# Robot station for welding stiffeners into long beams

**Who and why**
- Structural steel shops weld dozens of stiffeners into each H-beam by hand. Welders are scarce, and the work is hot and repetitive.
- They need a welding robot that travels on a floor rail beside the beam, with beam supports and an operator's console.

**Work**
- H-beams 400 mm deep with 300 mm flanges, up to 9 m long and 1 t, lying with the web level. An overhead crane loads them.
- Stiffeners are tacked by hand, a few millimetres out of place. The station must find the seams itself.
- At least 7 m of beam in one set-up. The rest may wait until the beam is turned.
- MIG welding at 500 A, 60% duty, water-cooled torch, wire from 250 kg drums (diameter about 510 mm), wire feeder up to 15 kg.

**Targets**
- Payload 6 kg at the tool flange
- Wire tip returns within ±0.5 mm
- End to end of the travel within 15 s
- Rail and travelling unit within 10.5 by 1.1 m of floor, arm's swing aside; no pit
- Station at most 4 t without the beam
- Control cabinet IP54, amid spatter and grinding dust

**Must fit**
- Supply: 380 V three phase with neutral, 63 A, 27 kW
- Tool flange: 68 mm nose, 45 mm pilot, six M4 on a 55 mm circle
- Arm foot: four M16 on a 300 mm square
- Monitor: VESA 100
- Robot safety to ISO 10218, with an input for the customer's guard

**Business**
- 60 stations a year
- Works cost below €70,000
- We have a general machine works with fabrication, machining and finishing. Foundries, forges, moulders, extruders, gear cutters and automation suppliers are within reach.

---

**Getting a torch along nine metres**

The brief asks for a floor rail, and that suits the shop. A fixed robot with the beam fed past it needs about 18 m of floor. A gantry stands where the crane brings the beam in. An arm on a ground rail leaves the top free.

The rail is 9 m long, like the beam. The carriage travels 6,425 mm between its buffers, and a travel sensor trips 100 mm before each. The beam's middle lies 1,340 mm from the rail's. With links of 830 and 985 mm and offsets of 165 and 196 mm, the wrist centre reaches 165 + 830 + √(985² + 196²) ≈ 2,000 mm from the J1 axis.

With the tool flange looking down, the wrist works about 1,237 mm above the floor. I set the arm's foot at 680 mm, which puts the shoulder at 1,127 mm. That is nearly level with the wrist, so almost no reach is lost to height. The far flange's inner face is 1,526 mm away, which leaves √(1,996² − 1,526²) ≈ 1,290 mm along the beam. From the last working position this covers the beam from its left end to about 8.2 m.

**What rides and what stays**

If the welder, cabinet and drum stood at the rail's end, every motor lead, water hose and welding lead would run through the drag chain, and the wire through a very long conduit. I put welder, cooler, cabinet and drum on the carriage. Eight lines remain in the chain: mains, work return, three console leads, the guard's lead, gas and air. The price is a moving mass of about 1,170 kg with a full drum, an estimate.

A turning ball screw can't drive this. At 20 mm lead, 550 mm/s needs 1,650 rpm, while a 40 mm screw of this length whips below 200 rpm. A helical rack has no such limit. The 2.2 kW motor gives 10.5 Nm; through 10:1 and a 31.8 mm pinion radius that is 3,300 N, or 3,000 N after losses. Stopping from 550 mm/s in 80 mm takes 1.9 m/s² × 1,170 kg = 2,200 N. The travel sensor cuts the drive, so the motor's brake must give this; its torque and delay are still to be worked out. If that fails, the carriage brings ½ × 1,170 × 0.55² = 177 J to two buffers rated 400 J each, which leaves room for a drive that still pushes.

The carriage runs on two size 30 profile guides, 380 mm apart. The stretched arm shifts roughly 0.9 kNm / 0.38 m = 2.4 kN from one guide to the other, and each carries about 5.7 kN of weight, so neither side lifts as a whole. The blocks hold both ways in any case.

A solid bed plate, 530 by 60 mm, would weigh 2.2 t and break the 4 t limit. I weld the bed from 127 × 101.6 × 6.35 mm tube on nine sleepers. Between foot webs a tube spans about 800 mm and sinks some 0.03 mm under a 4 kN block. Seats and fences for guides and rack are ground after welding, in one run, because welding moves them.

Spatter would burn through bellows, so the covers are fixed steel sheet. L-shaped blocks reach from the sliders under the covers' outer lips, with about 5 mm of air, and up to the carriage plate.

**An arm that carries its own wire**

The feeder sits on the elbow, close behind the torch. Torch cable and wire run through the hollow forearm and wrist, because a cable slung outside would catch on stiffeners. Both wrist motors lie back in the forearm and drive by belts, which keeps the fork to 178 mm over its covers.

J2 has the hardest job. Stretched level, with estimated masses: (30 kg × 0.42 m + 27 × 0.87 + 13 × 1.4 + 2 × 1.83 + 6 × 2.16) × 9.81 ≈ 700 Nm. That counts a 6 kg feeder at the elbow; one of 15 kg adds about 70 Nm. The motor's 7.7 Nm through 161:1 gives 1,240 Nm, and I count on 1,000.

| Axis | Reduction | Rated torque |
|---|---|---|
| J1 | 122:1 | 600 Nm |
| J2 | 161:1 | 1,000 Nm |
| J3 | 81:1 | 275 Nm |
| J4 | 100:1 | 45 Nm |
| J5 | 100:1 | 22 Nm |
| J6 | 70.3:1 | 11 Nm |

In the same pose J3 holds (27 × 0.04 + 13 × 0.57 + 2 × 1.0 + 6 × 1.33) × 9.81 ≈ 180 Nm, and a 15 kg feeder, some 0.2 m from its axis, adds at most about 20 Nm. J5 holds 6 kg about 0.2 m in front of the flange: 6 × 9.81 × 0.33 m, with 2 Nm for the wrist itself, is 21 Nm. J1 to J3 use cycloidal reducers with their own main bearings; J4 and J5 use strain-wave units.

J6 needs a hole for the torch cable. A hollow strain-wave unit like J4's has a 142 mm case, and the wrist is 96 mm wide. So a small right-angle gearbox sits beside the cable and turns a 54-tooth hollow gear with a 34 mm bore. This spur pair has play: 0.08 mm at 21.6 mm radius, or 3.7 mrad. The wire tip stands 94 mm off the axis, so it can move 0.35 mm.

**Castings for sixty a year**

Dies for the eight aluminium castings, at €50,000 each and spread over three years' 180 stations, would add about €2,200 to each. Sand patterns cost a fraction of that, so the cost aim decides for sand casting, with draft, 3 mm of machining stock and cores for the hollows.

Base and turret are iron, since their weight doesn't load J2. The links beyond are A356 aluminium. In iron, some 33 kg of links would gain 56 kg at a mean radius of 0.8 m, another 440 Nm, and J2 would be overloaded. The upper arm's narrowest section, 137 by 77 mm with walls of about 10 mm, sees roughly 25 MPa of bending at J2's peak of 2,690 Nm.

The screws at its hub are more critical. Twelve M10 on a 125 mm circle each hold 3.6 kN by friction, which needs 24 kN of preload at a coefficient of 0.15. Hardened 20 mm washers spread that to about 110 MPa on the casting. Untreated, A356 yields at about 85 MPa: the washers would sink in, the screws slacken and the arm could drop. So the upper arm is heat treated to T6 before machining, which about doubles its yield strength. Tightening scatters, so the torque must still be set to keep every screw above 24 kN and the casting under every washer below yield.

Plate and sheet parts are laser or plasma cut, bent and welded, with no dedicated tooling. Shafts and the J6 gear are turned; their bearing journals are ground. Motors, reducers, guides, rack, welding set and the cabinet's electronics are bought.

**Finding the seam, feeding the power**

Touching the plate with the wire would take several touches per seam. A 3D laser camera beside the torch scans each seam before the weld. Torch, mount and camera weigh about 3 kg, half the payload.

The arm's harness rises through a 50 mm tube in J1, then makes two open loops past J2 and J3, which give those joints their whole ranges. Rubber guards line the upper arm's windows.

The welder takes 24 kVA, or 36 A a phase. The 220 V drives are spread over the phases at up to 20 A each, and the console adds 2 A: 58 A without the cooler. Both stop buttons and the travel sensor go to the safety relay by two channels, and its fourth input is for the customer's guard. The relay rides on the carriage, so the guard plugs in at the service inlet and its lead runs through the drag chain. The relay removes drive torque, drops the brakes and stops the arc. It starts again only at a reset button outside the gate, on the guard's lead.

**Putting it together and keeping it running**

The bed is levelled and anchored first, then takes guides, rack, sliders, chain and covers. Carriage plate, rail drive and riser follow, then the arm from J1 outwards, the equipment, and last trestles and console. The rail drive slides in slots to set its backlash. The wrist's motor flanges and intermediate bearing seat slide to tension its belts; the J4 motor slides too. Foot hoods come off for levelling, and a pump oils sliders and pinion.

Five anchored trestles, 2 m apart, carry the beam. The console stands beyond it.

**Against the brief**

- Beam in one set-up: met, about 8.2 m against 7 m, with the flange looking down.
- Payload 6 kg: not shown with its centre about 0.2 m in front of the flange. J5 then has less than 1 Nm in hand, before the torch cable's stiffness. Wrist and cable have to be measured; above 22 Nm in all, J5 needs a larger reducer and motor.
- Tip within ±0.5 mm: to be tested. The play of J6's spur pair alone takes 0.35 mm in all; that of the other axes and the rail must be added first.
- Travel within 15 s: met, 6,425 mm at 550 mm/s takes about 12 s.
- Floor, 10.5 by 1.1 m: met, about 9.3 m with the torch cleaner overhanging at the left end, and 0.96 m wide. No pit.
- Mass, 4 t: met, 3.2 t by estimate.
- Supply: current met, 58 A and about 1 A for the cooler, of 63 A. 27 kW isn't shown: by estimate, 24 for welding and 3 for the arm leave nothing for cooler and console. The loads must be summed and tested, and the drives held back while welding if they exceed it.
- Beam size, 500 A welding, drum and feeder: provided for; duty and seam finding to be tested.
- Flange, foot and monitor patterns: met, with a 68 mm nose, 45 mm pilot and six M4 on 55 mm; four M16 on a 300 mm square; VESA 100.
- IP54: to be tested. Front and fan are sealed. The cabinet's sheet seams are only stitch welded, so sealant runs along every seam, and a cap bedded in it shuts the floor's 20 mm hole over a deck screw.
- ISO 10218: still to be assessed. The guard's lead goes through the drag chain to the relay by two channels, so that an opened gate stops carriage and arm until it is reset from outside. The guard itself, with the reset button at its gate, is the customer's, and with none plugged in the station stays still. The model still lacks an enabling switch for setting up, and a relay input for it.
- €70,000: not costed; purchases and works hours, at 60 stations a year, must be added up before release. Sand castings, cut and bent steel, bought drives and the J6 spur pair serve it.

Some weak spots stay open. J1 to J3 have hard stops, whose strength at full speed isn't worked out yet; after a crash at speed they must be inspected and the pads at J2 and J3 renewed. The controller must keep the lowered arm off carriage, covers and floor. Between the passing carriage and the trestles, only about 125 mm apart, someone could be crushed, so nobody may be inside the guard while it runs. How people are kept out has to be asked of the buyer.

design.py (build123d, millimetres) builds the pieces and their assembly, and ends with product, the parts list, where each made piece names the folder of its shop programs. Its other words: bodies: what moves as one, the first standing still; joins: how the copies of a body hold; joints: a tree, each at 0 in the pose drawn; stops: copies that meet at the end of a range; couples: gears, screws, belts and cables; cables: drawn only; order: each copy with the way it comes from, and how far; show: about six seconds of the product at work; stands: false if it is held, hung or bolted down; mounted: what a wall, door or bench holds; carries: the load of its use; yearly: how many are made in a year; spec: the ratings, loads, sizes and flows of such a product; drives: what moves each axis; tools: tool points with their payload. Part 1 of 7:

FILE: design.py
"""Rail-mounted welding station: a six-axis arm with its welding set on a 9 m ground rail, five trestles and a console."""

import math
from bisect import bisect
from collections import namedtuple
from functools import cache, wraps
from itertools import accumulate, pairwise

from build123d import *


# ---- Stock
SHEET, COVER_SHEET, GAUGE = 1.52, 1.9, 3.04
PLATE_5, PLATE_6, PLATE_8, PLATE_10, PLATE_13, PLATE_16, PLATE_19, PLATE_25 = 4.76, 6.35, 7.94, 9.53, 12.7, 15.88, 19.05, 25.4
PLATE_BEND = 9  # inside radius in 6 mm plate
GROUND = 0.45  # taken off a plate's face by the grinder
DRAFT, STOCK = 1.5, 3  # sand castings: degrees, and machining stock
FIT, CAST_FIT = 0.04, 0.1  # play of a pilot in its seat, and between two castings, taken off the pilot
PRESS, LIGHT_PRESS = 0.02, 0.01  # interference of a bearing in a casting, and on a turned seat
SMALL_PRESS, GLUE_GAP = 0.008, 0.02  # an 8 mm bearing's k5 on its shaft; a bearing ring's slip fit with retaining compound
PIN_FIT = 0.02  # a dowel's holes are reamed so much under and over
DIAMOND_LAND = 0.2  # of the diameter, on the pins that clock J1 to J4
LEAD_IN, EDGE_BREAK = 0.5, 0.4
CORD, CORD_SEAT, CORD_ROOM = 1.5, 1.2, 2  # O-rings: squeezed by 20% in a seat that they fill to 74%
GASKET, GASKET_SET, RUBBER_GRIP = 1, 0.8, 0.5  # a gasket as cut and as squeezed; the oversize of a rubber plug's radius
PITCH = {3: 0.5, 4: 0.7, 5: 0.8, 6: 1, 8: 1.25, 10: 1.5, 12: 1.75, 16: 2, 20: 2.5}
CLEAR = {3: 3.4, 4: 4.5, 5: 5.5, 6: 6.6, 8: 9, 10: 11, 12: 13.5, 16: 18}

# ---- Rail: x = 0 at its left end, y = 0 in its middle
RAIL_LENGTH = 9000
BED_LENGTH, BED_W, BED_H, BED_WALL, BED_Y, BED_Z = 4500, 101.6, 127, 6.35, 190, 60
FEET, FOOT_PITCH, FOOT_W, FOOT_Y, FOOT_TOP, FOOT_BEVEL = 9, 1075, 300, 455, 147, 50
SLEEPER_Z, JACK_Y, ANCHOR_Y, ANCHOR_HOLE, STUD_TOP, WEB_X = 28, 355, 410, 20, 75, 138
SLEEPER_TOP = SLEEPER_Z + PLATE_16
STRIP_OUT, STRIP_W, RACK_STRIP_W, SHOULDER = 212, 101.6, 133.35, 3.175  # guides, rack and sliders each lie against a shoulder
STRIP_TOP, FENCE_W = BED_Z + BED_H + PLATE_13 - GROUND, 12.7 - GROUND  # as ground
GUIDE_LENGTH, GUIDE_W, GUIDE_H, GUIDE_SEAT = 1500, 28, 26, 14  # size 30 profile guide
GUIDE_HOLES = range(-720, 721, 80)
SLIDER_L, SLIDER_W, SLIDER_H, SLIDER_HOLES = 98, 60, 42, 40
RACK_LENGTH, RACK_W, RACK_MODULE, PINION_TEETH, PINION_LEAD = 1500, 24, 2, 30, 200  # helical
RACK_PITCH, PINION_R = PINION_LEAD / PINION_TEETH, PINION_LEAD / 2 / math.pi
HELIX = math.degrees(math.acos(RACK_MODULE * math.pi / RACK_PITCH))
RACK_SCREW_Y, RACK_SCREW_PITCH, RACK_SEAT = -87, 125, 17
COVER_LENGTH, COVER_TOP, COVER_IN, COVER_EDGE, COVER_OUT = 1000, 320, 100, 232, 265
SUPPORT_PITCH, SUPPORT_Y, CLAMP_W, CLAMP_Y, CLAMP_HOLES = 500, 116, 100, 160, 50
TROUGH_Y, TROUGH_W, TROUGH_Z, TROUGH_H, TROUGH_LENGTH, DUCT_LENGTH, DUCT_H = 49, 104, 173, 86, 2500, 2000, 40
CHAIN_W, CHAIN_H, CHAIN_WALL, CHAIN_LINK, CHAIN_BEND, CHAIN_R = 92, 42, 4, 62, (953, 393), 175
BUFFER_D, BUFFER_L, BUFFER_Z, STRIKER_W, STRIKER_H = 63, 50, 269, 63.5, 34.925
STEM_D, STEM_L = 50.8, 375  # the left buffers stop the carriage before the drag chain runs out
INLET_X, INLET_Z, CHAIN_END, END_BAR_Z = 4930, 125, 4980, 100
END_BAR_L, END_BAR_H, END_FACE = 840, 152.4, PLATE_13 + PLATE_16  # end bar and end plate bear the buffers
INLET, RETURN_SOCKET, CONSOLE_SOCKETS = (240, 96, 40), -72, (54, 78, 102)

# ---- Carriage
CARRIAGE_X, CARRIAGE_END, CARRIAGE_Y = 1562, 3680, 355
L_BLOCK_XS, L_BLOCK_L, L_BLOCK_HOLES = (1625, 1990, 2800, 3625), 100, (-35, 0, 35)
L_BLOCK_W, L_BLOCK_H, L_BLOCK_T = 152.4, 97, 22.225  # the height counts from the slider's seat
L_BLOCK_Y = BED_Y - SLIDER_W / 2 + L_BLOCK_W
POST_Y, LEG_TOP = L_BLOCK_Y - L_BLOCK_T / 2, STRIP_TOP + SLIDER_H + L_BLOCK_T - SHOULDER
CARRIAGE_Z, CARRIAGE_T = STRIP_TOP + SLIDER_H + L_BLOCK_H, PLATE_25 - GROUND
CARRIAGE_TOP = CARRIAGE_Z + CARRIAGE_T
POST_LANE, RISER_SEAT = 285, (1990, 235)  # the plate is ground outside the first over the L-blocks, and up to the second under the riser
DECK_X, DECK_END, DECK_Y, DECK_LOW, BEARER = 2500, 3700, 450, 216, 31.75
DECK_TOP = CARRIAGE_TOP + BEARER + PLATE_6
SKIRT_X, SKIRT_Z, SKIRT_SCREW_XS = (CARRIAGE_X + DECK_X) / 2, 205, (-430, -130, 130, 430)
BEARER_XS, BEARER_SCREW_Y = (2560, 3000, 3540), 250
TRAVEL = (STEM_L + BUFFER_L + L_BLOCK_L / 2 - L_BLOCK_XS[0], RAIL_LENGTH - BUFFER_L - L_BLOCK_L / 2 - L_BLOCK_XS[-1])
DRIVE_AT, DRIVE_HOLES, RAIL_RATIO = (2290, -43), (210, 116), 10
GEARBOX_Z, GEARBOX_W, GEARBOX_H, GEARBOX_PILOT, GEARBOX_NOSE, GEARBOX_CIRCLE = 293, 100, 160, 90, 30, 120  # it hangs between the covers, close over the rack
GEARBOX_SEAT, CHEEK_X, CHEEK_W, SEAT_T = (168, 104), 66, 101.6, 18
CHEEK_Z = GEARBOX_Z - SEAT_T + PLATE_19
GEARBOX_SHAFT, GEARBOX_KEY, RAIL_PINION_L, RAIL_PINION_HUB, PINION_FLOOR = 32, 10, 46, 56, 4
RACK_Y = DRIVE_AT[1] - PINION_R  # the pitch line
RACK_BACK = RACK_Y + RACK_MODULE - RACK_W
PUMP_AT, PUMP_Z, PUMP_HOLES, PUMP_SCREW_Z = (2312, -175), 430, 170, 575
CROSS_DUCT_XS, CROSS_DUCT_L, SPACER_L = (2125, 2460), 620, 25
CROSS_DUCT_H = SPACER_L + GAUGE
SWITCH_AT, SWITCH_H = (2170, -334), 22
SENSOR_AT, SENSOR_L, SENSOR_GAP, LINE_HOLE = (L_BLOCK_XS[1], -233), 70, 2.5, (2195, -270)  # the gap is set by two nuts
FLAG, FLAG_LEAD = (120, 30), 100  # a flag trips the sensor this far before each buffer; the carriage stops in 80
FLAG_XS = [SENSOR_AT[0] + end + way * (FLAG_LEAD - FLAG[0] / 2) for end, way in zip(TRAVEL, (1, -1))]

# ---- Riser and torch cleaner
J1_X, BASE_Z = 1780, 680
RISER_FOOT, RISER_HOLES, RISER_TOP, COLUMN = (400, 460), (340, 400), (-200, 274, 200), (228.6, 304.8)
RISER_FOOT_T, RISER_TOP_T = PLATE_19 - GROUND, PLATE_25 - GROUND
RISER_PINS, RISER_DRAIN = ((0, -200), (0, 200)), (128, 0)
RISER_Z = CARRIAGE_TOP - GROUND
COLUMN_Z, COLUMN_TOP = RISER_Z + RISER_FOOT_T, BASE_Z - RISER_TOP_T
GUSSET_Y = 128
OUTRIGGER_X, OUTRIGGER_W, OUTRIGGER_H, SHELF_Y = 1100, 127, 76.2, -110
COLUMN_X = J1_X - COLUMN[0] / 2
CHAIN_TOW, CABLE_WAYS, CABLE_WAY_Z = COLUMN_X - 70, (-38, 0, 38), CHAIN_BEND[1] + CHAIN_R - CHAIN_H / 2
CHAIN_BRACKET = 44  # the chain's stiff end; the bend stays short of it with the left buffers pressed home
OUTRIGGER_TOP = CHAIN_BEND[1] + CHAIN_R + PLATE_5
CLEANER_X, CLEANER_Z, CLEANER_TILT, CLEANER_POST, CLEANER_HOLES = 1210, 745, 33, 76.2, (112, 100)

# ---- Equipment on the deck
WELDER_AT, WELDER_L, WELDER_W, WELDER_H, COOLER_H, COOLER_HOLES = (2900, -292), 580, 290, 475, 390, (604, 150)
WELDER_SCREWS = ((-235, 26), (235, 26))
CABINET_AT, CABINET_L, CABINET_W, CABINET_H, CABINET_HOLES = (2868, 145), 485, 510, 585, (400, 400)
AXIS_NAMES = ("Rail", "J1", "J2", "J3", "J4", "J5", "J6")
SERVO_WIDTHS, SERVO_GAP, SERVO_Z, MODULE_Z, MODULE_H = (55, 55, 55, 55, 40, 40, 40), 12, 430, 180, 170
SERVO_EDGES = list(accumulate((width + SERVO_GAP for width in SERVO_WIDTHS), initial=0))
SERVO_XS = [(left + right - SERVO_EDGES[-1]) / 2 for left, right in pairwise(SERVO_EDGES)]
CONTROLS = {"Motion controller": (-140, MODULE_Z, 110, 140), "Power supply": (-20, MODULE_Z, 85, 125), "Safety relay": (60, MODULE_Z, 45, 115),
            "Contactor": (140, MODULE_Z, 80, 110)}  # x, z, width and depth
MODULES = {**{f"{axis} drive": (x, SERVO_Z, width, 170) for axis, x, width in zip(AXIS_NAMES, SERVO_XS, SERVO_WIDTHS)}, **CONTROLS}
FILTERS, FILTER_W, FILTER_CUT, FILTER_HOLES, FAN_DEPTH = ((105, 150), (-105, 440)), 204, 177, 188, 85  # the fan's and the outlet's
FOAM, FOAM_SET = 3, 2  # the front's gasket as cut and as squeezed
FRONT_Y = CABINET_W / 2 + PLATE_5 + FOAM_SET + SHEET
DRUM_AT, DRUM_D, DRUM_H, HOOD_H = (3410, 150), 506, 780, 210
RING_D, RING_BAR, RING_H = 516, 30, 205
MAST_AT, MAST_D, MAST_WALL, MAST_TOP, MAST_REACH, MAST_R, MAST_FOOT, MAST_HOLES = (3264, -212), 33.7, 4, 2535, 390, 150, 94, 66
BALANCER_Y, BALANCER_EAR, BALANCER_SCREW = 56, 9, (0, 27)
BUSH_D, DESK_BUSH_D, LUG_T, LUG_L = 32, 16, 1.5, 24
GLAND_D, BUTTON_D, CHASSIS_W, CABINET_STOP = 40, 22, 440, (150, 500)

# ---- Trestles, workpiece and console
TRESTLES, TRESTLE_PITCH, TRESTLE_Y, TRESTLE_L, TRESTLE_W, TRESTLE_H, HORN_H = 5, 2000, -1340, 1500, 200, 400, 595
BEAM_DEPTH, BEAM_FLANGE, STIFFENER_PITCH = 400, 300, 500
BEAM_T, WORK_CLAMP_X, TRESTLE_ANCHORS = 14, 4750, ((-55, -600), (-55, 600))
CONSOLE_AT = (222, -3240)
PLINTH, PEDESTAL_W, PEDESTAL_D, DESK_Z = (650, 560, 66), 700, 610, 640
DOOR_W, DOOR_Z, DOOR_H, DOOR_T, KNOB_X, HINGE_OFF, HINGE_PITCH = 292, 220, 385, 12, 120, 7, 240
PC_AT, PC_HOLES, CONSOLE_GLAND, CONSOLE_STOP = (0, 380), (240, 160), (200, 130), (-305, 780)
HAND_HOLD, HAND_HOLD_AT = (30, (110, 0)), (25, DESK_Z + 190)
KEYBOARD_AT, MOUSE_AT, LEDGE_Y, LEDGE_H = (-135, 135), (205, 140), 650, 45.3
DESK_W, DESK_FRONT, DESK_BACK, DESK_EDGE, DESK_LEDGE, DESK_SLOPE = 1000, -335, 385, 872, 955, 3
SCREEN_X, SCREEN_Y, SCREEN_W, SCREEN_L, SCREEN_TILT, MONITOR_HOLES = -138, 285, 550, 345, 30, 100
TRIM_W, TRIM_T, TRIM_R, TRIM_ARC, TRIM_RISE = 44.45, 6.35, 2400, 16, 15

# ---- Arm: x forward, y to its left, z up
J2_HEIGHT, J2_OFFSET, UPPER_ARM, J4_OFFSET, FOREARM, FLANGE_X = 446.5, 165, 830, 196, 985, 130
POSE = {"J1": 6, "J2": 90, "J3": 0, "J4": 0, "J5": -90, "J6": 0}  # J2 counts up from level
RANGE = {"J1": (-175, 175), "J2": (-60, 175), "J3": (-85, 170), "J4": (-150, 150), "J5": (-130, 105), "J6": (-220, 220)}

Servo = namedtuple("Servo", "frame length flange pilot circle screw shaft reach key")
SERVO_130 = Servo(130, 197, 14, 110, 145, 8, 22, 55, 6)
SERVO_130_LONG = SERVO_130._replace(length=228.5)
SERVO_80 = Servo(80, 165, 10, 70, 90, 6, 19, 35, 6)
SERVO_60 = Servo(60, 120, 8, 50, 70, 5, 14, 30, 0)
SERVO_40 = Servo(40, 102, 8, 30, 46, 4, 8, 24, 0)

BASE_FOOT, BASE_FOOT_H, BASE_HOLES, BASE_D, BASE_H, BASE_REAR, BASE_BOX_Y = 350, 22, 300, 318, 176, -269, 165
BASE_DECK = (94, 110)  # the floor that carries the J1 reducer
J1_CASE_D, J1_PILOT, J1_CASE_CIRCLE, J1_OUT_CIRCLE, J1_OUT_RING, J1_FLANGE, J1_RATIO = 250, 199, 230, 160, 95, 35, 36.75
J1_MODULE, J1_TEETH, J1_GEAR_Z, J1_GEAR_W, J1_MOTOR_ANGLE = 1.5, (34, 113), 194, 15, 160
J1_CENTRES = J1_MODULE * sum(J1_TEETH) / 2
TURRET_Z, TURRET_D, J1_MOTOR_Z, J2_DRUM_D, J2_COLLAR = 180, 320, 248, 260, 85
CABLE_TUBE_D, CABLE_TUBE_BORE, CABLE_TUBE_CIRCLE, SEAL_D, SEAL_Z = 55, 50, 76, 72, 214
WELD_CABLE, INNER_LANES, OUTER_LANES = 20, (13, 13.2), (20.6, (6, 8, 6, 4, 8))  # the harness: count and radius, radius and leads
JUNCTION_Y, JUNCTION_AT, JUNCTION_HOLES, ANGLE_GLAND_AT, ANGLE_GLAND = -160, (-110, 230), 98, (-24, 0), (62, 48)
BATTERY_AT, BATTERY_SCREWS = (12, 0), ((-17.5, 0), (17.5, 0))

Cycloid = namedtuple("Cycloid", "d flange pilot sunk length circle count screw out_circle out_count face motor hub ports wall ratio servo")
J2_UNIT = Cycloid(244, 24, 182, 30, 38, 220, 12, 10, 125, 12, -46, 35, 22, 152, 47, 161, SERVO_130_LONG)
J3_UNIT = Cycloid(159, 22, 125, 24, 38, 146, 12, 6, 84, 6, -32, 50, 22, 94, 23, 81, SERVO_80)
HUB_PILOT, INPUT_GRIP, PINION_L, PINION_HUB, J1_BACKLASH, KEYWAY = 50, 48, 42, 38, 0.1, 2.8

# Upper arm sections: along the arm, rear, front, outer side, inner side, fullness, parting
ARM_PARTING = -135
ARM_ROWS = [(*row, ARM_PARTING) for row in (
    (-108, -108, 108, -148, -80, 6), (10, -108, 108, -153, -80, 6), (120, -100, 82, -170, -88, 5), (260, -92, 52, -190, -110, 5),
    (420, -95, 42, -199, -122, 5), (580, -104, 42, -193, -114, 5), (720, -104, 60, -172, -84, 5), (815, -86, 82, -153, -66, 6), (912, -82, 82, -144, -66, 6))]
ARM_ROOM = [(105, -90, 76, -158, -98, 4), (260, -82, 42, -181, -119, 4), (420, -85, 32, -190, -131, 4), (580, -94, 32, -184, -123, 4), (745, -90, 54, -158, -90, 4)]
ARM_WINDOWS, ARM_WINDOW, GUARD_YS = ((-45, 215), (-45, 480)), (50, 70), (-95, -115)  # the upper one lies below the feeder's sweep
ARM_RIB, ARM_BANDS = (-6, 350), ((380, -118), (530, -116))  # on the inner side: x and top of the rib; z and face of each band
ARM_HOLD_YS = (-186, -199)
HUBS = ((J2_UNIT, 0, 156), (J3_UNIT, UPPER_ARM, 112))  # with the recess for their screws

# Hard stops, just beyond each end of the range. J1: a rib on the turret meets a dog on the base.
OVERRUN, J1_RIB, J1_RIB_TIP, DOG_X, DOG_Z, DOG_NOSE, DOG_GRIP = 0.3, 16, 177, -205, 172, 163, 6.5
DOG_SCREWS = [(DOG_X, side * 24) for side in (-1, 1)]
# J2 and J3: a block on the upper arm, with a pad on each flank, meets a lug on the housing
Stop = namedtuple("Stop", "axis way angle r width y back")
J2_STOP, J3_STOP = Stop("J2", 1, 99, 146, 44, -33, 10), Stop("J3", -1, 240, 105, 32, -61, 16)
STOP_DEPTH, STOP_LUG, PAD_D, PAD_H = 26, 30, 20, 8
STOP_FOOT, STOP_SPREAD = -110, 45  # where the blocks start inside the arm, and how far each flank of the J2 block spreads

J3_DRUM_D, FEEDER_SEAT_Z, FEEDER_SEAT_X, FEEDER_SEAT_Y, FEEDER_SEAT_HOLES = 172, 92, -45, 6, (110, 60)
J4_REAR, J4_FRONT, J4_BARREL_D, J4_PLATE, J4_MOTOR_Y, J4_LOBE_R = 160, 280, 156, 14, 123.5, 47.5
J4_CASE_D, J4_PILOT, J4_FLANGE, J4_CASE_CIRCLE, J4_OUT_CIRCLE, J4_RATIO = 142, 110, 20, 130, 70, 50
J4_COVER_H, J4_COVER_SCREWS = 28, ((-68, 0), (30, 61), (30, -61), (161, 0))
EXTENSION_X, FOREARM_X, EXTENSION_W, JOINT_D, JOINT_CIRCLE, JOINT_FLANGE, JOINT_PILOT = 318, 533, 104, 142, 125, 12, 96
FORK_REAR, FORK_SIDE, FORK_GAP, COVER_H, COVER_WALL, COVER_GRIP = FOREARM_X - FOREARM, 58, 50, 30, 4, 23
# The forearm's side outline about the wrist centre: arcs as x, z, radius; a negative radius is hollow
FORK_OUTLINE = [(0, 0, 52), (-290, -720, 800), (-414, 68, 18), (-414, -34, 18), (-362, 100, 150), (-190, -266, -250)]
COVER_SCREWS = ((-415, 72), (-415, -38), (-300, -24), (-180, 60), (-110, -15), (-62, 46))
FORK_WALL, FORK_HOLE, FORK_HOLE_AT, CAMERA_LANE, WRIST_LANES = -213, 40, (0, 14), (12.5, 120), ((230, 175), (285, 340))
J5_MOTOR_AT, J6_MOTOR_AT, LAYSHAFT_AT = (-302, 42), (-367, 44), (-233, 28)
MOTOR_PLATE_SLOTS, SEAT_SLOTS, SLIDE = ((35, 13), (35, -13), (-37, 0)), ((0, 23), (0, -23)), 4
J5_CASE_D, J5_PILOT, J5_FLANGE, J5_CASE_CIRCLE, J5_OUT_CIRCLE, J5_RATIO = 80, 62, 8, 72, 27, 80
TRUNNION_D, TRUNNION_PILOT, TRUNNION_FLANGE, TRUNNION_L = 60, 40, 4, 21
TRUNNION_SCREWS = ((25, 0), (0, 25), (0, -25))
WRIST_Y, WRIST_GAP, WRIST_FACE, WRIST_PLATE, WRIST_BORE, J6_FLANGE, J6_BOSS = 48, 37, 80, 13, 76, 10, 17
WRIST_SCREWS = ((36, 36), (-36, 36), (36, -36), (-36, -36), (20, 59), (-20, 59))
J6_MODULE, J6_TEETH, J6_SHIFT, J6_BACKLASH, J6_GEAR_X, J6_GEAR_W, HOB_ROOM, J6_BORE, J6_RATIO = 0.8, (12, 54), 0.4, 0.04, 51, 12, 9, 34, 10
SIDE_SHAFT_AT = (-J6_MODULE * sum(J6_TEETH) / 2, 0)
J6_PILOT, J6_CASE_D, J6_CASE_X, J6_CASE_WALL, J6_CASE_CIRCLE, J6_ROOM = 84, 69, 44.8, 6, 76, 61
J6_BEARING, J6_SEAL, J6_COLLAR_D, J6_COLLAR_L = (50, 66, 8), (78, 5), 55, 4
J6_BEARING_X = WRIST_FACE - J6_BEARING[2] / 2
J6_CLAMP_GAP = 0.3  # between gear case and cap, so that their screws clamp the bearing's outer ring
J6_CASE_FACE = WRIST_FACE - J6_CLAMP_GAP
ANGLE_D, ANGLE_X, ANGLE_HEAD, ANGLE_CARRIER, ANGLE_SHAFT = 32, 22, (26, 20), (27, 30, 40), 8  # the right-angle gearbox: its barrel starts at x
ANGLE_PILOT, ANGLE_FLANGE, ANGLE_SCREWS = 13, 4, [(-18, side * 19) for side in (-1, 1)]
NOSE_D, NOSE_BORE, TOOL_CIRCLE = 68, 45, 55  # tool flange: 68 h7 nose, 45 H7 bore, six M4 on 55
NOSE_X, NOSE_GRIP = WRIST_FACE + J6_BOSS, 25

Pulley = namedtuple("Pulley", "teeth bore boss boss_h rim width screw")  # HTD 5M
PULLEY_16, PULLEY_20 = Pulley(16, 8, 10.4, 0.6, 1, 8.4, 3), Pulley(20, 8, 10.4, 0.6, 1, 8.4, 3)
PULLEY_24, PULLEY_48 = Pulley(24, 14, 20, 2, 1.5, 11, 4), Pulley(48, 45, 49, 2, 1.5, 11, 4)
BELT_PITCH, BELT_CORD, BELT_BACK, GROOVE_W, GROOVE_DEPTH, FLAT = 5, 0.57, 1.5, 3.3, 2.1, 0.5
INNER_BELT_Y, OUTER_BELT_Y = 62, 72  # where the wrist pulleys begin
LAYSHAFT, CROSS_SHAFT, COLLAR = (-3, 41), (-17, 31), 3  # ends, from the collar's face
BEARING_688, BEARING_6805, BEARING_6809 = (8, 16, 5), (25, 37, 7), (45, 58, 7)

MOUNT_D, MOUNT_L, MOUNT_PAD, TORCH_NUT, TORCH_STRAIGHT, TORCH_TIP, TORCH_ANGLE = 74, 110, 40, 166, 423, 160, 36
TORCH_SHANK, TORCH_THREAD, TORCH_KEY = 24, 40, 5
CAMERA, CAMERA_AT, CAMERA_TILT, CAMERA_PIVOT, CAMERA_ARC = (130, 71.5, 79.5), (135, 135), -28, (108, 105), 20  # it looks past the torch, and scans each seam before the weld
CAMERA_HOLES, SLIDE_SCREW_XS, INSULATOR = ((10, 28), (10, -28), (52, 28), (52, -28)), (32, 56), 4
FEEDER_Z, FEEDER_X, FEEDER_HOLES, WIRE_INLET_Z = 132, -58, (270, 72), 100
FEEDER_PORTS = {"weld": (0, 40), "feeder": (-24, 40), "gas": (24, 40), "water out": (-48, 64), "water back": (48, 64)}

# Rear panel of the base, as y, z
PANEL_T = PLATE_5
PANEL_SCREWS = [(y, z) for y in (-155, 155) for z in (20, 88, 156)]
POWER_SOCKET, SIGNAL_SOCKET = (-60, 70, 140), (-73, 125, 113)  # and the length; housings 24B and 16B, with holes on 130 and 103 by 32
FEEDER_SOCKET, WELD_SOCKET, HOSE_PORTS = (100, 122), (100, 66), ((45, 128), (45, 101), (45, 74))
BOARD, BOARD_AT, BOARD_HOLES, STANDOFF_L = (120, 36, 1.6), (-60, 30), (110, 26), 20
BOARD_PLUGS, BOARD_PLUG_Y = (-42, -26, *range(-9, 42, 10)), -10  # the supply, the drives' six brake outputs, then the six brakes


# ======== Modelling aids

CUT, KEEP = Mode.SUBTRACT, Mode.INTERSECT
ORIGIN = ((0, 0),)
AXES = {"X": Axis.X, "Y": Axis.Y, "Z": Axis.Z}
Feature = namedtuple("Feature", "kind place size depth more")
machined = []  # holes, seats and faces of the piece in hand


def piece(make):
    """Builds a piece once, and keeps its machined features with it as make_<piece>.features."""
    @cache
    @wraps(make)
    def built():
        machined.clear()
        part = make()
        built.features = list(machined)
        return part
    return built


def point(axis, level, at=(0, 0)):
    """A point at that level of the axis; at holds its other two coordinates, in the order x, y, z."""
    both = list(at)
    both.insert("XYZ".index(axis), level)
    return Vector(*both)


def on(way, level, points=ORIGIN):
    """Places on a face that looks along way, such as "-Y"."""
    out = point(way[1], 1 if way[0] == "+" else -1)
    return [Plane(point(way[1], level, at), (0, 1, 0) if way[1] == "X" else (1, 0, 0), out).location for at in points]


def spot(way, level, at=(0, 0)):
    return on(way, level, [at])[0]


def spoke(angle, at=(0, 0)):
    """The frame whose x axis points out from an arm joint at that angle above level."""
    return Pos(at[0], 0, at[1]) * Rot(0, -angle, 0)


def polar(r, angle, at=(0, 0)):
    return at[0] + r * math.cos(math.radians(angle)), at[1] + r * math.sin(math.radians(angle))


def ring(count, circle, at=(0, 0)):
    return [polar(circle / 2, (k + 0.5) * 360 / count, at) for k in range(count)]


def corners(size, at=(0, 0)):
    a, b = size if isinstance(size, tuple) else (size, size)
    return [(at[0] + i * a / 2, at[1] + j * b / 2) for i, j in ((1, 1), (-1, 1), (-1, -1), (1, -1))]


def shifted(points, by):
    return [(u + by[0], v + by[1], *rest) for u, v, *rest in points]


def swung(points, angle, at=(0, 0)):
    return [(*polar(v, angle + 90, polar(u, angle, at)), *rest) for u, v, *rest in points]


def contour(arcs, grow=0.0):
    """The face inside arcs (x, y, radius) joined by their tangents, anticlockwise. A negative radius is hollow."""
    arcs = [(Vector(x, y), r + grow) for x, y, r in arcs]
    runs, edges = [], []
    for (a, r), (b, s) in zip(arcs, arcs[1:] + arcs[:1]):
        heading = math.atan2((b - a).Y, (b - a).X) + math.asin((r - s) / (b - a).length)
        out = Vector(math.sin(heading), -math.cos(heading))
        runs.append((a + out * r, b + out * s))
    for (start, end), (following, _) in zip(runs, runs[1:] + runs[:1]):
        edges.append(Edge.make_line(start, end))
        if (following - end).length > 1e-6:
            edges.append(Edge.make_tangent_arc(end, end - start, following))
    return Face(Wire(edges))


def filleted(points):
    """The arcs of a polygon whose corners are (x, y) or (x, y, radius)."""
    if sum(a[0] * b[1] - a[1] * b[0] for a, b in zip(points, [*points[1:], points[0]])) < 0:
        points = points[::-1]
    arcs = []
    for before, (x, y, *r), after in zip([points[-1], *points], points, [*points[1:], points[0]]):
        here = Vector(x, y)
        a, b = (Vector(*before[:2]) - here).normalized(), (Vector(*after[:2]) - here).normalized()
        turn = b.cross(a).Z
        centre = here + (a + b) * (r[0] / abs(turn)) if r else here
        arcs.append((centre.X, centre.Y, math.copysign(r[0], turn) if r else 0))
    return arcs


def polygon(*points):
    return contour(filleted(points))


def oblong(u0, u1, v0, v1, r=0):
    """The arcs of a rectangle with round corners."""
    return [(u1 - r, v1 - r, r), (u0 + r, v1 - r, r), (u0 + r, v0 + r, r), (u1 - r, v0 + r, r)]


def both_sides(*half):
    """A line of points and its mirror image across the upright axis."""
    return [*half, *((-u, *rest) for u, *rest in reversed(half))]


def folded(line, t, r=None):
    """The section of a sheet that lies to the left of a line and is bent at its corners, with inside radius r."""
    r, line = r or t, [Vector(*p) for p in line]
    ways = [(b - a).normalized() for a, b in zip(line, line[1:])]
    near, far = [], []
    for here, a, b in zip(line, ways[:1] + ways, ways + ways[-1:]):
        other = here + Vector(-a.Y - b.Y, a.X + b.X) * (t / (1 + a.dot(b)))
        turn = a.cross(b).Z
        radii = ((), ()) if abs(turn) < 1e-9 else ((r + t,), (r,)) if turn > 0 else ((r,), (r + t,))
        near.append((here.X, here.Y, *radii[0]))
        far.append((other.X, other.Y, *radii[1]))
    return polygon(*near, *far[::-1])


def sketch_plane(axis, level):
    return {"X": Plane.YZ.offset(level), "Y": Plane.XZ.offset(-level), "Z": Plane.XY.offset(level)}[axis]


def prism(axis, face, start, end, mode=Mode.ADD):
    """Extrudes a face along an axis."""
    extrude(sketch_plane(axis, start) * face, amount=abs(end - start), dir=point(axis, end - start).normalized(), mode=mode)


def block(x0, x1, y0, y1, z0, z1, r=0, mode=Mode.ADD):
    """A box between its bounds, with all edges rounded by r."""
    box = Solid.make_box(abs(x1 - x0), abs(y1 - y0), abs(z1 - z0), Plane((min(x0, x1), min(y0, y1), min(z0, z1))))
    add(box.fillet(r, box.edges()) if r else box, mode=mode)


def plate(size, t, r=0, at=(0, 0), z=0, mode=Mode.ADD):
    (u1, v1), _, (u0, v0), _ = corners(size, at)
    prism("Z", contour(oblong(u0, u1, v0, v1, r)), z, z + t, mode)


def turned(profile, places=(Location(),), mode=Mode.ADD):
    """Revolves a profile of (radius, z) or (radius, z, corner radius) at each place."""
    solid = Solid.revolve(Plane.XZ * polygon(*profile), 360, Axis.Z)
    with Locations(*places):
        add(solid, mode=mode)


def rod(axis, d, start, end, points=ORIGIN, mode=Mode.ADD, bore=0, end_d=None):
    """Cylinders, cones or tubes along an axis."""
    turned([(bore / 2, 0), (d / 2, 0), ((end_d or d) / 2, end - start), (bore / 2, end - start)], on("+" + axis, start, points), mode)


def slots(axis, width, travel, start, end, points):
    for u, v in points:
        prism(axis, contour([(u + travel[0] / 2, v + travel[1] / 2, width / 2), (u - travel[0] / 2, v - travel[1] / 2, width / 2)]), start, end, CUT)


def hollow_section(axis, w, h, wall, start, end):
    """Rectangular steel tube."""
    arcs = oblong(-w / 2, w / 2, -h / 2, h / 2, 2 * wall)
    prism(axis, contour(arcs), start, end)
    prism(axis, contour(arcs, -wall), start, end, CUT)


def drafted(axis, arcs, parting, *ends, r=0, grow=0.0, draft=DRAFT, mode=Mode.ADD):
    """An outline lofted with draft from the parting to each end, whose edge is rounded by r."""
    halves = []
    for end in ends:
        lean = abs(end - parting) * math.tan(math.radians(draft))
        half = Solid.make_loft([sketch_plane(axis, level) * contour(arcs, by).outer_wire() for level, by in ((parting, grow), (end, grow - lean))], True)
        halves.append(half.fillet(r, half.edges().group_by(AXES[axis])[-1 if end > parting else 0]) if r else half)
    add(halves[0].fuse(*halves[1:]) if halves[1:] else halves[0], mode=mode)


def ridged(x0, x1, z0, z1, reach=200):
    """Trims a casting that parts at y = 0 to these bounds, so that its machining stock has draft."""
    drafted("Y", oblong(x0, x1, z0, z1, 10), 0, reach, -reach, draft=1.1, mode=KEEP)


def drill(places, d, depth):
    """Drilled through holes."""
    turned([(0, 0.5), (d / 2, 0.5), (d / 2, -depth - 1), (0, -depth - 1)], places, CUT)
    machined.extend(Feature("drill", place, d, depth, None) for place in places)


def tap(places, m, depth, through=False):
    """Metric coarse threads; a blind one is drilled three pitches deeper."""
    core, deep = round(m - PITCH[m], 1) / 2, depth + 3 * PITCH[m]
    end = [(m / 2, -depth - 1), (0, -depth - 1)] if through else [(m / 2, -depth), (core, -depth), (core, -deep), (0, -deep - 0.6 * core)]
    turned([(0, 0), (m / 2, 0), *end], places, CUT)
    machined.extend(Feature("tap", place, m, depth, through) for place in places)


def blind(places, d, depth):
    """Drilled holes that end in the drill's point."""
    turned([(0, 0), (d / 2, 0), (d / 2, -depth), (0, -depth - 0.3 * d)], places, CUT)
    machined.extend(Feature("blind", place, d, depth, None) for place in places)


def zero_mark(place):
    """One of the two dots that stand side by side at an axis's zero."""
    blind([place * Pos(0, 0, 1)], 3, 2.5)


def ream(places, d, depth, through=False):
    """Reamed holes for dowels."""
    end = [(d / 2, -depth - 1), (0, -depth - 1)] if through else [(d / 2, -depth - 1), (d / 2 - 0.1, -depth - 1), (0, -depth - 1 - 0.3 * (d - 0.2))]
    turned([(0, 0), (d / 2, 0), *end], places, CUT)
    machined.extend(Feature("ream", place, d, depth, through) for place in places)


def seat(places, d, depth, lead=LEAD_IN):
    """A bored seat with its lead-in."""
    turned([(0, 0), (d / 2 + lead, 0), *([(d / 2, -lead)] if lead else []), (d / 2, -depth), (0, -depth)], places, CUT)
    machined.extend(Feature("seat", place, d, depth, lead) for place in places)


def sealed_seat(places, d, depth):
    """A seat whose mouth is stepped for an O-ring round the pilot."""
    seat(places, d + 2 * CORD_ROOM, CORD_SEAT, lead=0)
    seat([place * Pos(0, 0, -CORD_SEAT) for place in places], d, depth - CORD_SEAT)


def spot_face(places, d, stock=2 * STOCK, hole=0):
    """Takes the stock off a round face, which may have a hole in its middle."""
    turned([(0, 0), (d / 2, 0), (d / 2, stock), (0, stock)], places, CUT)
    machined.extend(Feature("spot face", place, d, stock, hole) for place in places)


def skim(place, size, stock=2 * STOCK):
    """Takes the stock off a flat face."""
    with Locations(place):
        Box(*size, stock, align=(Align.CENTER, Align.CENTER, Align.MIN), mode=CUT)
    machined.append(Feature("skim", place, size, stock, None))


def spigot(place, d, height, outside):
    """Mills a face down round a pilot that is left standing, with its lead-in."""
    turned([(d / 2 - LEAD_IN, 0), (d / 2, -LEAD_IN), (d / 2, -height), (outside / 2, -height), (outside / 2, 0)], [place], CUT)
    machined.append(Feature("spigot", place, d, height, outside))


def back_face(place, d, outside, width=2 * STOCK):
    """Undercuts a flange down to d, for the heads of its screws."""
    turned([(d / 2, 0), (d / 2, -width), (outside / 2 + 3, -width), (outside / 2 + 3, 0)], [place], CUT)
    machined.append(Feature("back face", place, d, width, outside))


def break_edges(body, *faces):
    """Chamfers the cut edges round these faces and round their windows; the piece as it was cut is kept with the feature."""
    rims = {face: [face.outer_wire(), *(wire for wire in face.inner_wires() if len(wire.edges()) > 1)] for face in faces}
    machined.extend(Feature("edge break", Plane(face).location, EDGE_BREAK, EDGE_BREAK, (body.part, wires)) for face, wires in rims.items())
    chamfer([edge for wires in rims.values() for wire in wires for edge in wire.edges()], EDGE_BREAK)


def broad_faces(body):
    return body.faces().sort_by(SortBy.AREA)[-2:]


def gear_face(module, teeth, backlash, helix=0.0, shift=0.0):
    """Involute teeth of 20 degrees, the first on the x axis; the shift is in modules."""
    slant = math.cos(math.radians(helix))
    pitch_r, angle = module * teeth / 2 / slant, math.atan(math.tan(math.radians(20)) / slant)
    middle, thickness = pitch_r + shift * module, math.pi / 2 + 2 * shift * math.tan(math.radians(20))
    base, root, tip = pitch_r * math.cos(angle), middle - 1.25 * module, middle + module

    def flank(tooth, side, r):
        roll = math.acos(min(base / r, 1))
        half = thickness / teeth - backlash / 2 / pitch_r + math.tan(angle) - angle - math.tan(roll) + roll
        return polar(r, tooth * 360 / teeth + side * math.degrees(half))

    edges, foot = [], max(base, root)
    for k in range(teeth):
        for side in (-1, 1):
            edges.append(Edge.make_three_point_arc(*(flank(k, side, r) for r in (foot, middle, tip))))
            if foot > root:
                edges.append(Edge.make_line(flank(k, side, root), flank(k, side, foot)))
        edges += [Edge.make_line(flank(k, -1, tip), flank(k, 1, tip)), Edge.make_line(flank(k, 1, root), flank(k + 1, -1, root))]
    return Face(Wire(edges))


def section(x, y0, y1, z0, z1, n, mid, slope):
    """A sculpted link's outline at x: y0 to y1 wide at height mid, z0 to z1 high; n is 2 for an ellipse and 6 for nearly square."""
    y, half, edges = (y0 + y1) / 2, (y1 - y0) / 2, []
    for high in (z1 - mid, z0 - mid):
        lean = min(slope * abs(high), 0.6 * half)
        turns = [k * math.pi / 400 for k in range(401)]
        rise = [abs(math.sin(t)) ** (2 / n) if 0 < k < 400 else 0 for k, t in enumerate(turns)]
        fine = [Vector(x, y + (half - lean * r) * math.copysign(abs(math.cos(t)) ** (2 / n), math.cos(t)), mid + high * r) for t, r in zip(turns, rise)]
        run = [0, *accumulate((b - a).length for a, b in zip(fine, fine[1:]))]
        spots = [(bisect(run, s := run[-1] * k / 12) - 1, s) for k in range(1, 12)]
        points = [fine[0], *(fine[i] + (fine[i + 1] - fine[i]) * ((s - run[i]) / (run[i + 1] - run[i])) for i, s in spots), fine[-1]]
        ways = [Vector(0, -lean, way * high).normalized() * (run[-1] / 12) for way in (1, -1)]
        edges.append(Edge.make_spline(points, ways, parameters=list(range(13)), scale=False))
    return Wire(edges)


def barrel(row, depth):
    """Rows that close a link's end as a barrel about z."""
    x, y0, y1, z0, z1, n, mid = row
    y, rows = (y0 + y1) / 2, []
    for f in (0.12, 0.2, 0.3, 0.4, 0.5, 0.6, 0.7, 0.8, 0.87, 0.93, 0.97, 0.99, 1):
        high = 1 - (1 - f) ** 4 * 1.3
        rows.append((x + depth * (1 - math.sqrt(1 - f * f)), y + (y0 - y) * f, y + (y1 - y) * f, mid + (z0 - mid) * high, mid + (z1 - mid) * high, n, mid))
    return rows


def even(rows):
    """Rows at even steps, on curves through the given ones that never overshoot."""
    steps = [math.hypot(b[0] - a[0], max(abs(v - u) for u, v in zip(a[1:5], b[1:5]))) for a, b in zip(rows, rows[1:])]
    rates = [[(v - u) / h for u, v in zip(a, b)] for a, b, h in zip(rows, rows[1:], steps)]
    slopes = [rates[0], *([2 * p * q / (p + q) if p * q > 0 else 0 for p, q in zip(a, b)] for a, b in zip(rates, rates[1:])), rates[-1]]
    out, count = [], min(max(round(sum(steps) / 20), 12), 48)
    for i in range(count):
        s, k = i * sum(steps) / (count - 1), 0
        while k < len(steps) - 1 and s > steps[k]:
            s, k = s - steps[k], k + 1
        t, h = s / steps[k], steps[k]
        out.append([(1 + 2 * t) * (1 - t) ** 2 * a + t * (1 - t) ** 2 * h * p + t * t * (3 - 2 * t) * b + t * t * (t - 1) * h * q
                    for a, b, p, q in zip(rows[k], rows[k + 1], slopes[k], slopes[k + 1])])
    return out


def sculpted(rows, along, barrels=None, mode=Mode.ADD):
    """Lofts a link through rows (x, y0, y1, z0, z1, n, mid) in the plane along; barrels are the radii of its round ends."""
    rows = [row if len(row) > 6 else (*row, (row[3] + row[4]) / 2) for row in rows]
    if barrels:
        rows = [*barrel(rows[0], barrels[0]), *rows[1:-1], *barrel(rows[-1], -barrels[1])[::-1]]
    rows = even(rows)
    near = [(rows[max(k - 1, 0)], rows[min(k + 1, len(rows) - 1)]) for k in range(len(rows))]
    steep = [min(math.hypot(1, max(abs(b[1] - a[1]), abs(b[2] - a[2])) / (b[0] - a[0])), 4) for a, b in near]
    add(Solid.make_loft([along * section(*row, math.tan(math.radians(2 * DRAFT)) * s) for row, s in zip(rows, steep)]), mode=mode)


UPRIGHT = Plane((0, 0, 0), (0, 0, 1), (0, 1, 0))  # rows run along z and part across y

# ======== Frames and hole patterns that pieces share

ARM = Pos(J1_X, 0, BASE_Z) * Rot(0, 0, 180)
TURRET = ARM * Rot(0, 0, POSE["J1"])
UPPER = TURRET * Pos(J2_OFFSET, 0, J2_HEIGHT)
ELBOW = UPPER * Pos(0, 0, UPPER_ARM)
FORE = ELBOW * Pos(FOREARM, 0, J4_OFFSET)
WRIST = FORE * Rot(0, -POSE["J5"], 0)
TOOL = WRIST * Pos(FLANGE_X, 0, 0)
CAMERA_PLACE = Pos(CAMERA_AT[0], 0, CAMERA_AT[1]) * Rot(0, CAMERA_TILT, 0)
DRIVE = Pos(*DRIVE_AT, CARRIAGE_TOP + PLATE_13)
GEARBOX_FACE = Pos(*DRIVE_AT, GEARBOX_Z)
CLEANER = Pos(CLEANER_X, TROUGH_Y, CLEANER_Z) * Rot(0, -CLEANER_TILT, 0)
CABINET = Pos(*CABINET_AT, DECK_TOP)
CONSOLE = Pos(*CONSOLE_AT, 0)
DESK = CONSOLE * Pos(0, DESK_FRONT, DESK_EDGE) * Rot(DESK_SLOPE, 0, 0)
SCREEN = Pos(SCREEN_X, SCREEN_Y, 0) * Rot(SCREEN_TILT, 0, 0)

J2_AT, J4_AT, J4_MOTOR_AT = (J2_OFFSET, J2_HEIGHT), (0, J4_OFFSET), (J4_MOTOR_Y, J4_OFFSET)
J1_MOTOR_AT = polar(J1_CENTRES, J1_MOTOR_ANGLE)
BASE_DRAINS, GREASE_PORTS = ring(4, 242), ((5, 72), (5, -72))
J1_CASE_SCREWS = [at for at in ring(14, J1_CASE_CIRCLE) if math.dist(at, J1_MOTOR_AT) > 50]
JOINT_SCREWS = [polar(JOINT_CIRCLE / 2, side + by) for side in (0, 90, 180, 270) for by in (-13, 13)]
NOSE_SCREWS = [polar(TOOL_CIRCLE / 2, 60 * k) for k in range(6)]
J1_PIN, J4_PIN, JOINT_PIN, J5_PIN = (J1_OUT_CIRCLE / 2, 0), (0, J4_OUT_CIRCLE / 2), (0, JOINT_CIRCLE / 2), (19, 0)  # a dowel clocks each link
CAMERA_SCREWS = (CAMERA_PIVOT, polar(CAMERA_ARC, 0, CAMERA_PIVOT))
CAMERA_PLATE_Y = -CAMERA[1] / 2 - INSULATOR - PLATE_6
CAMERA_SLIDE_Y = CAMERA_PLATE_Y - PLATE_6
FEEDER_SEAT_SCREWS = corners(FEEDER_SEAT_HOLES, (FEEDER_SEAT_X, FEEDER_SEAT_Y))
MOUNT_SCREWS = [(x, 0) for x in SLIDE_SCREW_XS]
JUNCTION_SCREWS = [(JUNCTION_AT[0] + side * JUNCTION_HOLES / 2, JUNCTION_AT[1]) for side in (-1, 1)]
SOCKET_SCREWS = [at for y, z, length in (POWER_SOCKET, SIGNAL_SOCKET) for at in corners((length - 10, 32), (y, z))]
PANEL_X = BASE_REAR - PANEL_T

SIDES = (Location(), Rot(0, 0, 180))
FOOT_XS = [RAIL_LENGTH / 2 + (k - FEET // 2) * FOOT_PITCH for k in range(FEET)]
TRESTLE_XS = [RAIL_LENGTH / 2 + (k - TRESTLES // 2) * TRESTLE_PITCH for k in range(TRESTLES)]
SUPPORT_XS = [min(max(x, CLAMP_W / 2), RAIL_LENGTH - CLAMP_W / 2) for x in range(0, RAIL_LENGTH + 1, SUPPORT_PITCH)]
CLAMP_SCREWS = [(side * CLAMP_HOLES / 2, CLAMP_Y) for side in (-1, 1)]
CHAIN_ANCHORS = [(CHAIN_END - 60, side * 25) for side in (-1, 1)]
CABINET_SCREWS = [*((side * (CABINET_L / 2 - 11), z) for side in (-1, 1) for z in (40, CABINET_H / 2, CABINET_H - 40)), (0, 17), (0, CABINET_H - 17)]
HOOD_SCREWS = [(side * 100, SLEEPER_Z + PLATE_16 / 2) for side in (-1, 1)]
BUFFERS = [(side * BED_Y, BUFFER_Z) for side in (-1, 1)]
END_SCREWS = [(y, END_BAR_Z) for y in (-400, -300, -70, 70, 300, 400)]
L_BLOCK_SCREWS = [(x + u, side * POST_Y) for x in L_BLOCK_XS for side in (-1, 1) for u in L_BLOCK_HOLES]
STRIKER_XS = (L_BLOCK_XS[0], L_BLOCK_XS[-1])
DECK_SCREWS = [(x, side * BEARER_SCREW_Y) for x in BEARER_XS for side in (-1, 1)]
PUMP_FOOT_SCREWS = [(PUMP_AT[0] + side * 50, PUMP_AT[1] - 45) for side in (-1, 1)]
PUMP_SCREWS = [(PUMP_AT[0] + side * PUMP_HOLES / 2, PUMP_SCREW_Z) for side in (-1, 1)]
DUCT_SCREWS = [(0, side * (CROSS_DUCT_L / 2 - 60)) for side in (-1, 1)]
DUCT_SPACERS = [at for x in CROSS_DUCT_XS for at in shifted(DUCT_SCREWS, (x, 0))]
SWITCH_SCREWS = ((-20, 0), (20, 0))
CHAIN_SCREWS = corners((24, 60), (CHAIN_TOW - CHAIN_BRACKET / 2, TROUGH_Y))
MODULE_SCREWS = [(x, z + side * (MODULE_H / 2 + 8)) for x, z, *_ in MODULES.values() for side in (-1, 1)]
CABINET_EARTH, FRONT_EARTH, CARRIAGE_EARTH, ARM_EARTH, CONSOLE_EARTH = (60, 200), (-150, 300), (PUMP_AT[0], 405), (40, 26), (60, 130)
DESK_HOLES = [(at[0], SCREEN_Y - 30) for at in (KEYBOARD_AT, MOUSE_AT)]
CHASSIS_Y = 32 - CABINET_W / 2
CABINET_GLANDS = [(y, 70) for y in range(-186, 211, 66)]


def along(length, pitch):
    """Evenly spaced places about the middle of a length."""
    return [x + (pitch - length) / 2 for x in range(0, length, pitch)]


# ======== Arm castings: each has its skin as cast, the room that its cores leave, and its machining

@cache
def base_skin():
    half, waist = BASE_FOOT / 2, BASE_D / 2 + 5
    ear = [(waist, 96, 12), (half, 107, 12), (half, half, 25), (107, half, 12), (96, waist, 12)]
    with BuildPart() as skin:
        drafted("Z", filleted(both_sides(*flipped(ear), *ear)), -STOCK, BASE_FOOT_H + STOCK, r=3)
        turned([(0, -STOCK), (BASE_D / 2 + 1, -STOCK), (BASE_D / 2 - 4, BASE_H, 4), (0, BASE_H)])
        tail = both_sides((112, -60, 12), (112, -186, 8), (BASE_BOX_Y + 2, -186, 12), (BASE_BOX_Y + 2, BASE_REAR - 5.5, 9))
        drafted("Z", filleted([(x, y, r) for y, x, r in tail]), -STOCK, BASE_H - 2, r=4, draft=1.1)
    return skin.part

@cache
def base_room():
    """The connector box, the cable way and the room under the reducer's floor"""
    with BuildPart() as room:
        block(BASE_REAR - 50, -198, -146, 146, 9, 164, r=6)
        block(-210, -60, -100, 100, 9, 164, r=6)
        block(DOG_X - 14, -140, -38, 38, 152, 180, r=6, mode=CUT)  # a pad under the stop dog
        rod("Z", 296, BASE_DECK[0] - STOCK, 200, mode=CUT)
        turned([(0, -40), (136, -40), (139, -STOCK), (137, BASE_DECK[0] - STOCK, 8), (24, BASE_DECK[0] - STOCK), (23, BASE_DECK[1] + 5),
                (137, BASE_DECK[1] + 5, 8), (139, BASE_H), (136, BASE_H + 30), (0, BASE_H + 30)])
    return room.part


@piece
def make_base():
    with BuildPart() as base:
        add(base_skin())
        add(base_room(), mode=CUT)
        skim(spot("-Z", 0, (-52, 0)), (480, 380))
        spot_face(on("-Z", BASE_DECK[0]), J1_OUT_CIRCLE + 30, hole=40)
        sealed_seat(on("-Z", BASE_DECK[0]), CABLE_TUBE_D, 22)
        drill(on("-Z", BASE_DECK[0] - STOCK, BASE_DRAINS), 8, BASE_DECK[1] - BASE_DECK[0] + 8)
        tap(on("-Z", BASE_DECK[0], ring(3, CABLE_TUBE_CIRCLE)), 4, 10)
        spot_face(on("+Z", BASE_DECK[1] + 3), J1_PILOT + 20, hole=40)
        seat(on("+Z", BASE_DECK[1] + 3), J1_PILOT, 3)
        seat(on("+Z", BASE_DECK[1]), J1_OUT_RING + 2 * CORD_ROOM, CORD_SEAT, lead=0)
        drill(on("+Z", BASE_DECK[1], ring(6, J1_OUT_CIRCLE)), CLEAR[12], BASE_DECK[1] - BASE_DECK[0])
        ream(on("+Z", BASE_DECK[1], [J1_PIN]), 10 + PIN_FIT, BASE_DECK[1] - BASE_DECK[0], through=True)
        spot_face(on("+Z", DOG_Z, [(DOG_X, 0)]), 96)
        tap(on("+Z", DOG_Z, DOG_SCREWS), 12, 20, through=True)
        zero_mark(spot("+X", BASE_D / 2 - 3.5, (0, BASE_H - 10)))
        spot_face(on("+Z", BASE_FOOT_H, corners(BASE_HOLES)), 34)
        drill(on("-Z", 0, corners(BASE_HOLES)), CLEAR[16], BASE_FOOT_H + STOCK)
        skim(spot("-X", BASE_REAR, (0, BASE_H / 2)), (360, 200), 7)
        tap(on("-X", BASE_REAR, PANEL_SCREWS), 5, 10)
    return base.part


def stop_block(stop, at):
    """The outline of the block on the upper arm."""
    return swung(oblong(stop.r - STOP_DEPTH / 2, stop.r + STOP_DEPTH / 2, -stop.width / 2, stop.width / 2, 3), stop.angle, at)


def pad_places(stop, at):
    """The middle of each flank of the block, leaning with its draft."""
    return [spoke(stop.angle, at) * Pos(stop.r, stop.y, side * stop.width / 2) * Rot(90 - side * (90 + DRAFT), 0, 0) for side in (-stop.way, stop.way)]


def lug_outlines(stop, at):
    """The housing's two lugs, which the pads meet."""
    face = stop.width / 2 + PAD_H
    for end, side in zip(RANGE[stop.axis], (-stop.way, stop.way)):
        angle = stop.angle + stop.way * (end - POSE[stop.axis]) + side * OVERRUN
        yield swung(oblong(stop.r - STOP_DEPTH, stop.r + STOP_DEPTH / 2, *sorted((side * face, side * (face + STOP_LUG))), 3), angle, at)


def lug_ends(stop):
    return stop.back, stop.y - PAD_D / 2 + 1


def stop_lugs(stop, at):
    for outline in lug_outlines(stop, at):
        drafted("Y", outline, 0, *lug_ends(stop), r=2, grow=-stop.y * math.tan(math.radians(DRAFT)))


@cache
def turret_skin():
    r, drum = TURRET_D / 2, J2_DRUM_D / 2
    neck = [(200, 40, 152, -58, 58, 3, 0), (250, 58, 172, -44, 40, 3.5, 0), (300, 66, 208, -40, 24, 4, 0), (350, 62, 244, -40, 16, 4, 0), (420, 50, 280, -40, 10, 4, 0)]
    with BuildPart() as skin:
        turned([(0, 160), (r, 160), (r, 214, 14), (0, 238)])
        drafted("Y", oblong(-172, -35, 200, J1_MOTOR_Z + 5, 10), 0, 106, -31, r=4, draft=1.1)  # J1 motor pad
        drafted("Y", shifted(oblong(-64, 64, -36, 32, 14), JUNCTION_AT), 0, JUNCTION_Y - STOCK, r=3)  # battery box
        sculpted(neck, UPRIGHT)
        turned([(0, J2_UNIT.face - STOCK), (drum - 1.5, J2_UNIT.face - STOCK), (drum, 0), (drum - 0.5, 14, 8), (drum - 13, 18, 3), (drum - 16, J2_COLLAR, 4),
                (drum - 26, J2_COLLAR, 4), (drum - 28, J2_UNIT.motor + STOCK, 4), (0, J2_UNIT.motor + STOCK)], on("+Y", 0, [J2_AT]))
        stop_lugs(J2_STOP, J2_AT)
        drafted("Y", filleted([(r - 20, TURRET_Z + 0.5, 2), (J1_RIB_TIP, TURRET_Z + 0.5, 3), (J1_RIB_TIP, 200, 8), (r - 20, 240, 2)]), 0, J1_RIB / 2, -J1_RIB / 2)
        ridged(-300, 400, TURRET_Z - 5.5, 700)
    return skin.part


@cache
def turret_room():
    """The J1 gear case, the J2 reducer's pocket, the neck's hollow and the battery's pocket"""
    with BuildPart() as room:
        turned([(0, 130), (96, 130), (96, SEAL_Z - 2, 4), (24, SEAL_Z - 2), (24, 280), (0, 280)])
        rod("Z", 64, 190, 230, [J1_MOTOR_AT])
        turned([(0, -80), (86, -80), (88, J2_UNIT.face - STOCK), (87, -11, 5), (50, -9), (48, 70), (0, 70)], on("+Y", 0, [J2_AT]))
        drafted("Y", filleted([(82, 246, 12), (146, 246, 12), (178, 304, 12), (86, 318, 12)]), 4, -80)
        drafted("Y", shifted(oblong(-40, 40, -19, 19, 9), JUNCTION_AT), -80, -230)
        drafted("Y", shifted(oblong(-38, 8, -15, 17, 9), JUNCTION_AT), -82, -46, r=6)  # cores out the block between battery and motor
    return room.part


@piece
def make_turret():
    with BuildPart() as turret:
        add(turret_skin())
        add(turret_room(), mode=CUT)
        spot_face(on("-Z", TURRET_Z), TURRET_D + 10, hole=180)
        sealed_seat(on("-Z", TURRET_Z), J1_PILOT, 7)
        spot_face(on("-Z", SEAL_Z), SEAL_D + 10, 3, hole=40)
        seat(on("-Z", SEAL_Z), SEAL_D, 8)
        seat(on("-Z", SEAL_Z + 8), CABLE_TUBE_D + 3, 18, lead=0)
        tap(on("-Z", TURRET_Z, J1_CASE_SCREWS), 10, 18)
        tap(on("-Z", SEAL_Z - 2, GREASE_PORTS), 8, 16, through=True)
        skim(spot("+Z", J1_MOTOR_Z, J1_MOTOR_AT), (166, 146), 15)
        sealed_seat(on("+Z", J1_MOTOR_Z, [J1_MOTOR_AT]), SERVO_130.pilot, 7)
        seat(on("+Z", J1_MOTOR_Z - 7, [J1_MOTOR_AT]), 60, 12, lead=0)
        tap(on("+Z", J1_MOTOR_Z, ring(4, SERVO_130.circle, J1_MOTOR_AT)), 8, 18)
        cycloid_seats(J2_UNIT, J2_AT, J2_DRUM_D, 190)
        skim(spot("-Y", JUNCTION_Y, JUNCTION_AT), (140, 90))
        tap(on("-Y", JUNCTION_Y, JUNCTION_SCREWS), 5, 10)
        zero_mark(spot("+X", J1_RIB_TIP, (0, TURRET_Z + 9)))
        zero_mark(spoke(J2_STOP.angle, J2_AT) * spot("+X", J2_DRUM_D / 2, (-12, 0)))
    return turret.part


def cycloid_seats(unit, at, drum, boss):
    """A housing's faces, pilots and threads for a cycloidal reducer and its motor."""
    servo = unit.servo
    spot_face(on("-Y", unit.face, [at]), drum + 4, hole=unit.pilot - 20)
    sealed_seat(on("-Y", unit.face, [at]), unit.pilot, unit.sunk + 1)
    tap(on("-Y", unit.face, ring(unit.count, unit.circle, at)), unit.screw, unit.screw + 10)
    spot_face(on("+Y", unit.motor, [at]), boss, hole=servo.pilot - 20)
    sealed_seat(on("+Y", unit.motor, [at]), servo.pilot, 7)
    tap(on("+Y", unit.motor, ring(4, servo.circle, at)), servo.screw, 2 * servo.screw + 2)
    ports = on("+Y", unit.motor, ring(2, unit.ports, at))  # grease in and out
    drill(ports, 5, unit.wall)
    tap(ports, 8, 12)


def upper_arm_rib():
    """Runs out from the stop block up the inner side."""
    x, top = ARM_RIB
    with BuildPart() as rib:
        drafted("Y", oblong(x - 8, x + 8, J2_STOP.r, top + 10, 4), -125, -50)
        prism("X", polygon((-60, J2_STOP.r - 10), (-130, top + 15), (0, top + 15), (0, J2_STOP.r - 10)), x - 10, x + 10, CUT)
    return rib.part


def j2_stop_block():
    """It stands far out from the arm, so its flanks spread at 45 degrees where they are clear of the turret's lugs"""
    top, shoulder = (J2_STOP.y + side * (PAD_D / 2 + 2) for side in (1, -1))
    with BuildPart() as stop:
        for y, spread in ((STOP_FOOT, STOP_SPREAD), (shoulder - STOP_SPREAD, STOP_SPREAD), (shoulder, 0), (top, 0)):
            outline = stop_block(J2_STOP._replace(width=J2_STOP.width + 2 * spread), (0, 0))
            with BuildSketch(sketch_plane("Y", y)):
                add(contour(outline, (J2_STOP.y - y) * math.tan(math.radians(DRAFT))))
        loft(ruled=True)
        fillet(stop.edges().group_by(Axis.Y)[-1], 2)
    return stop.part
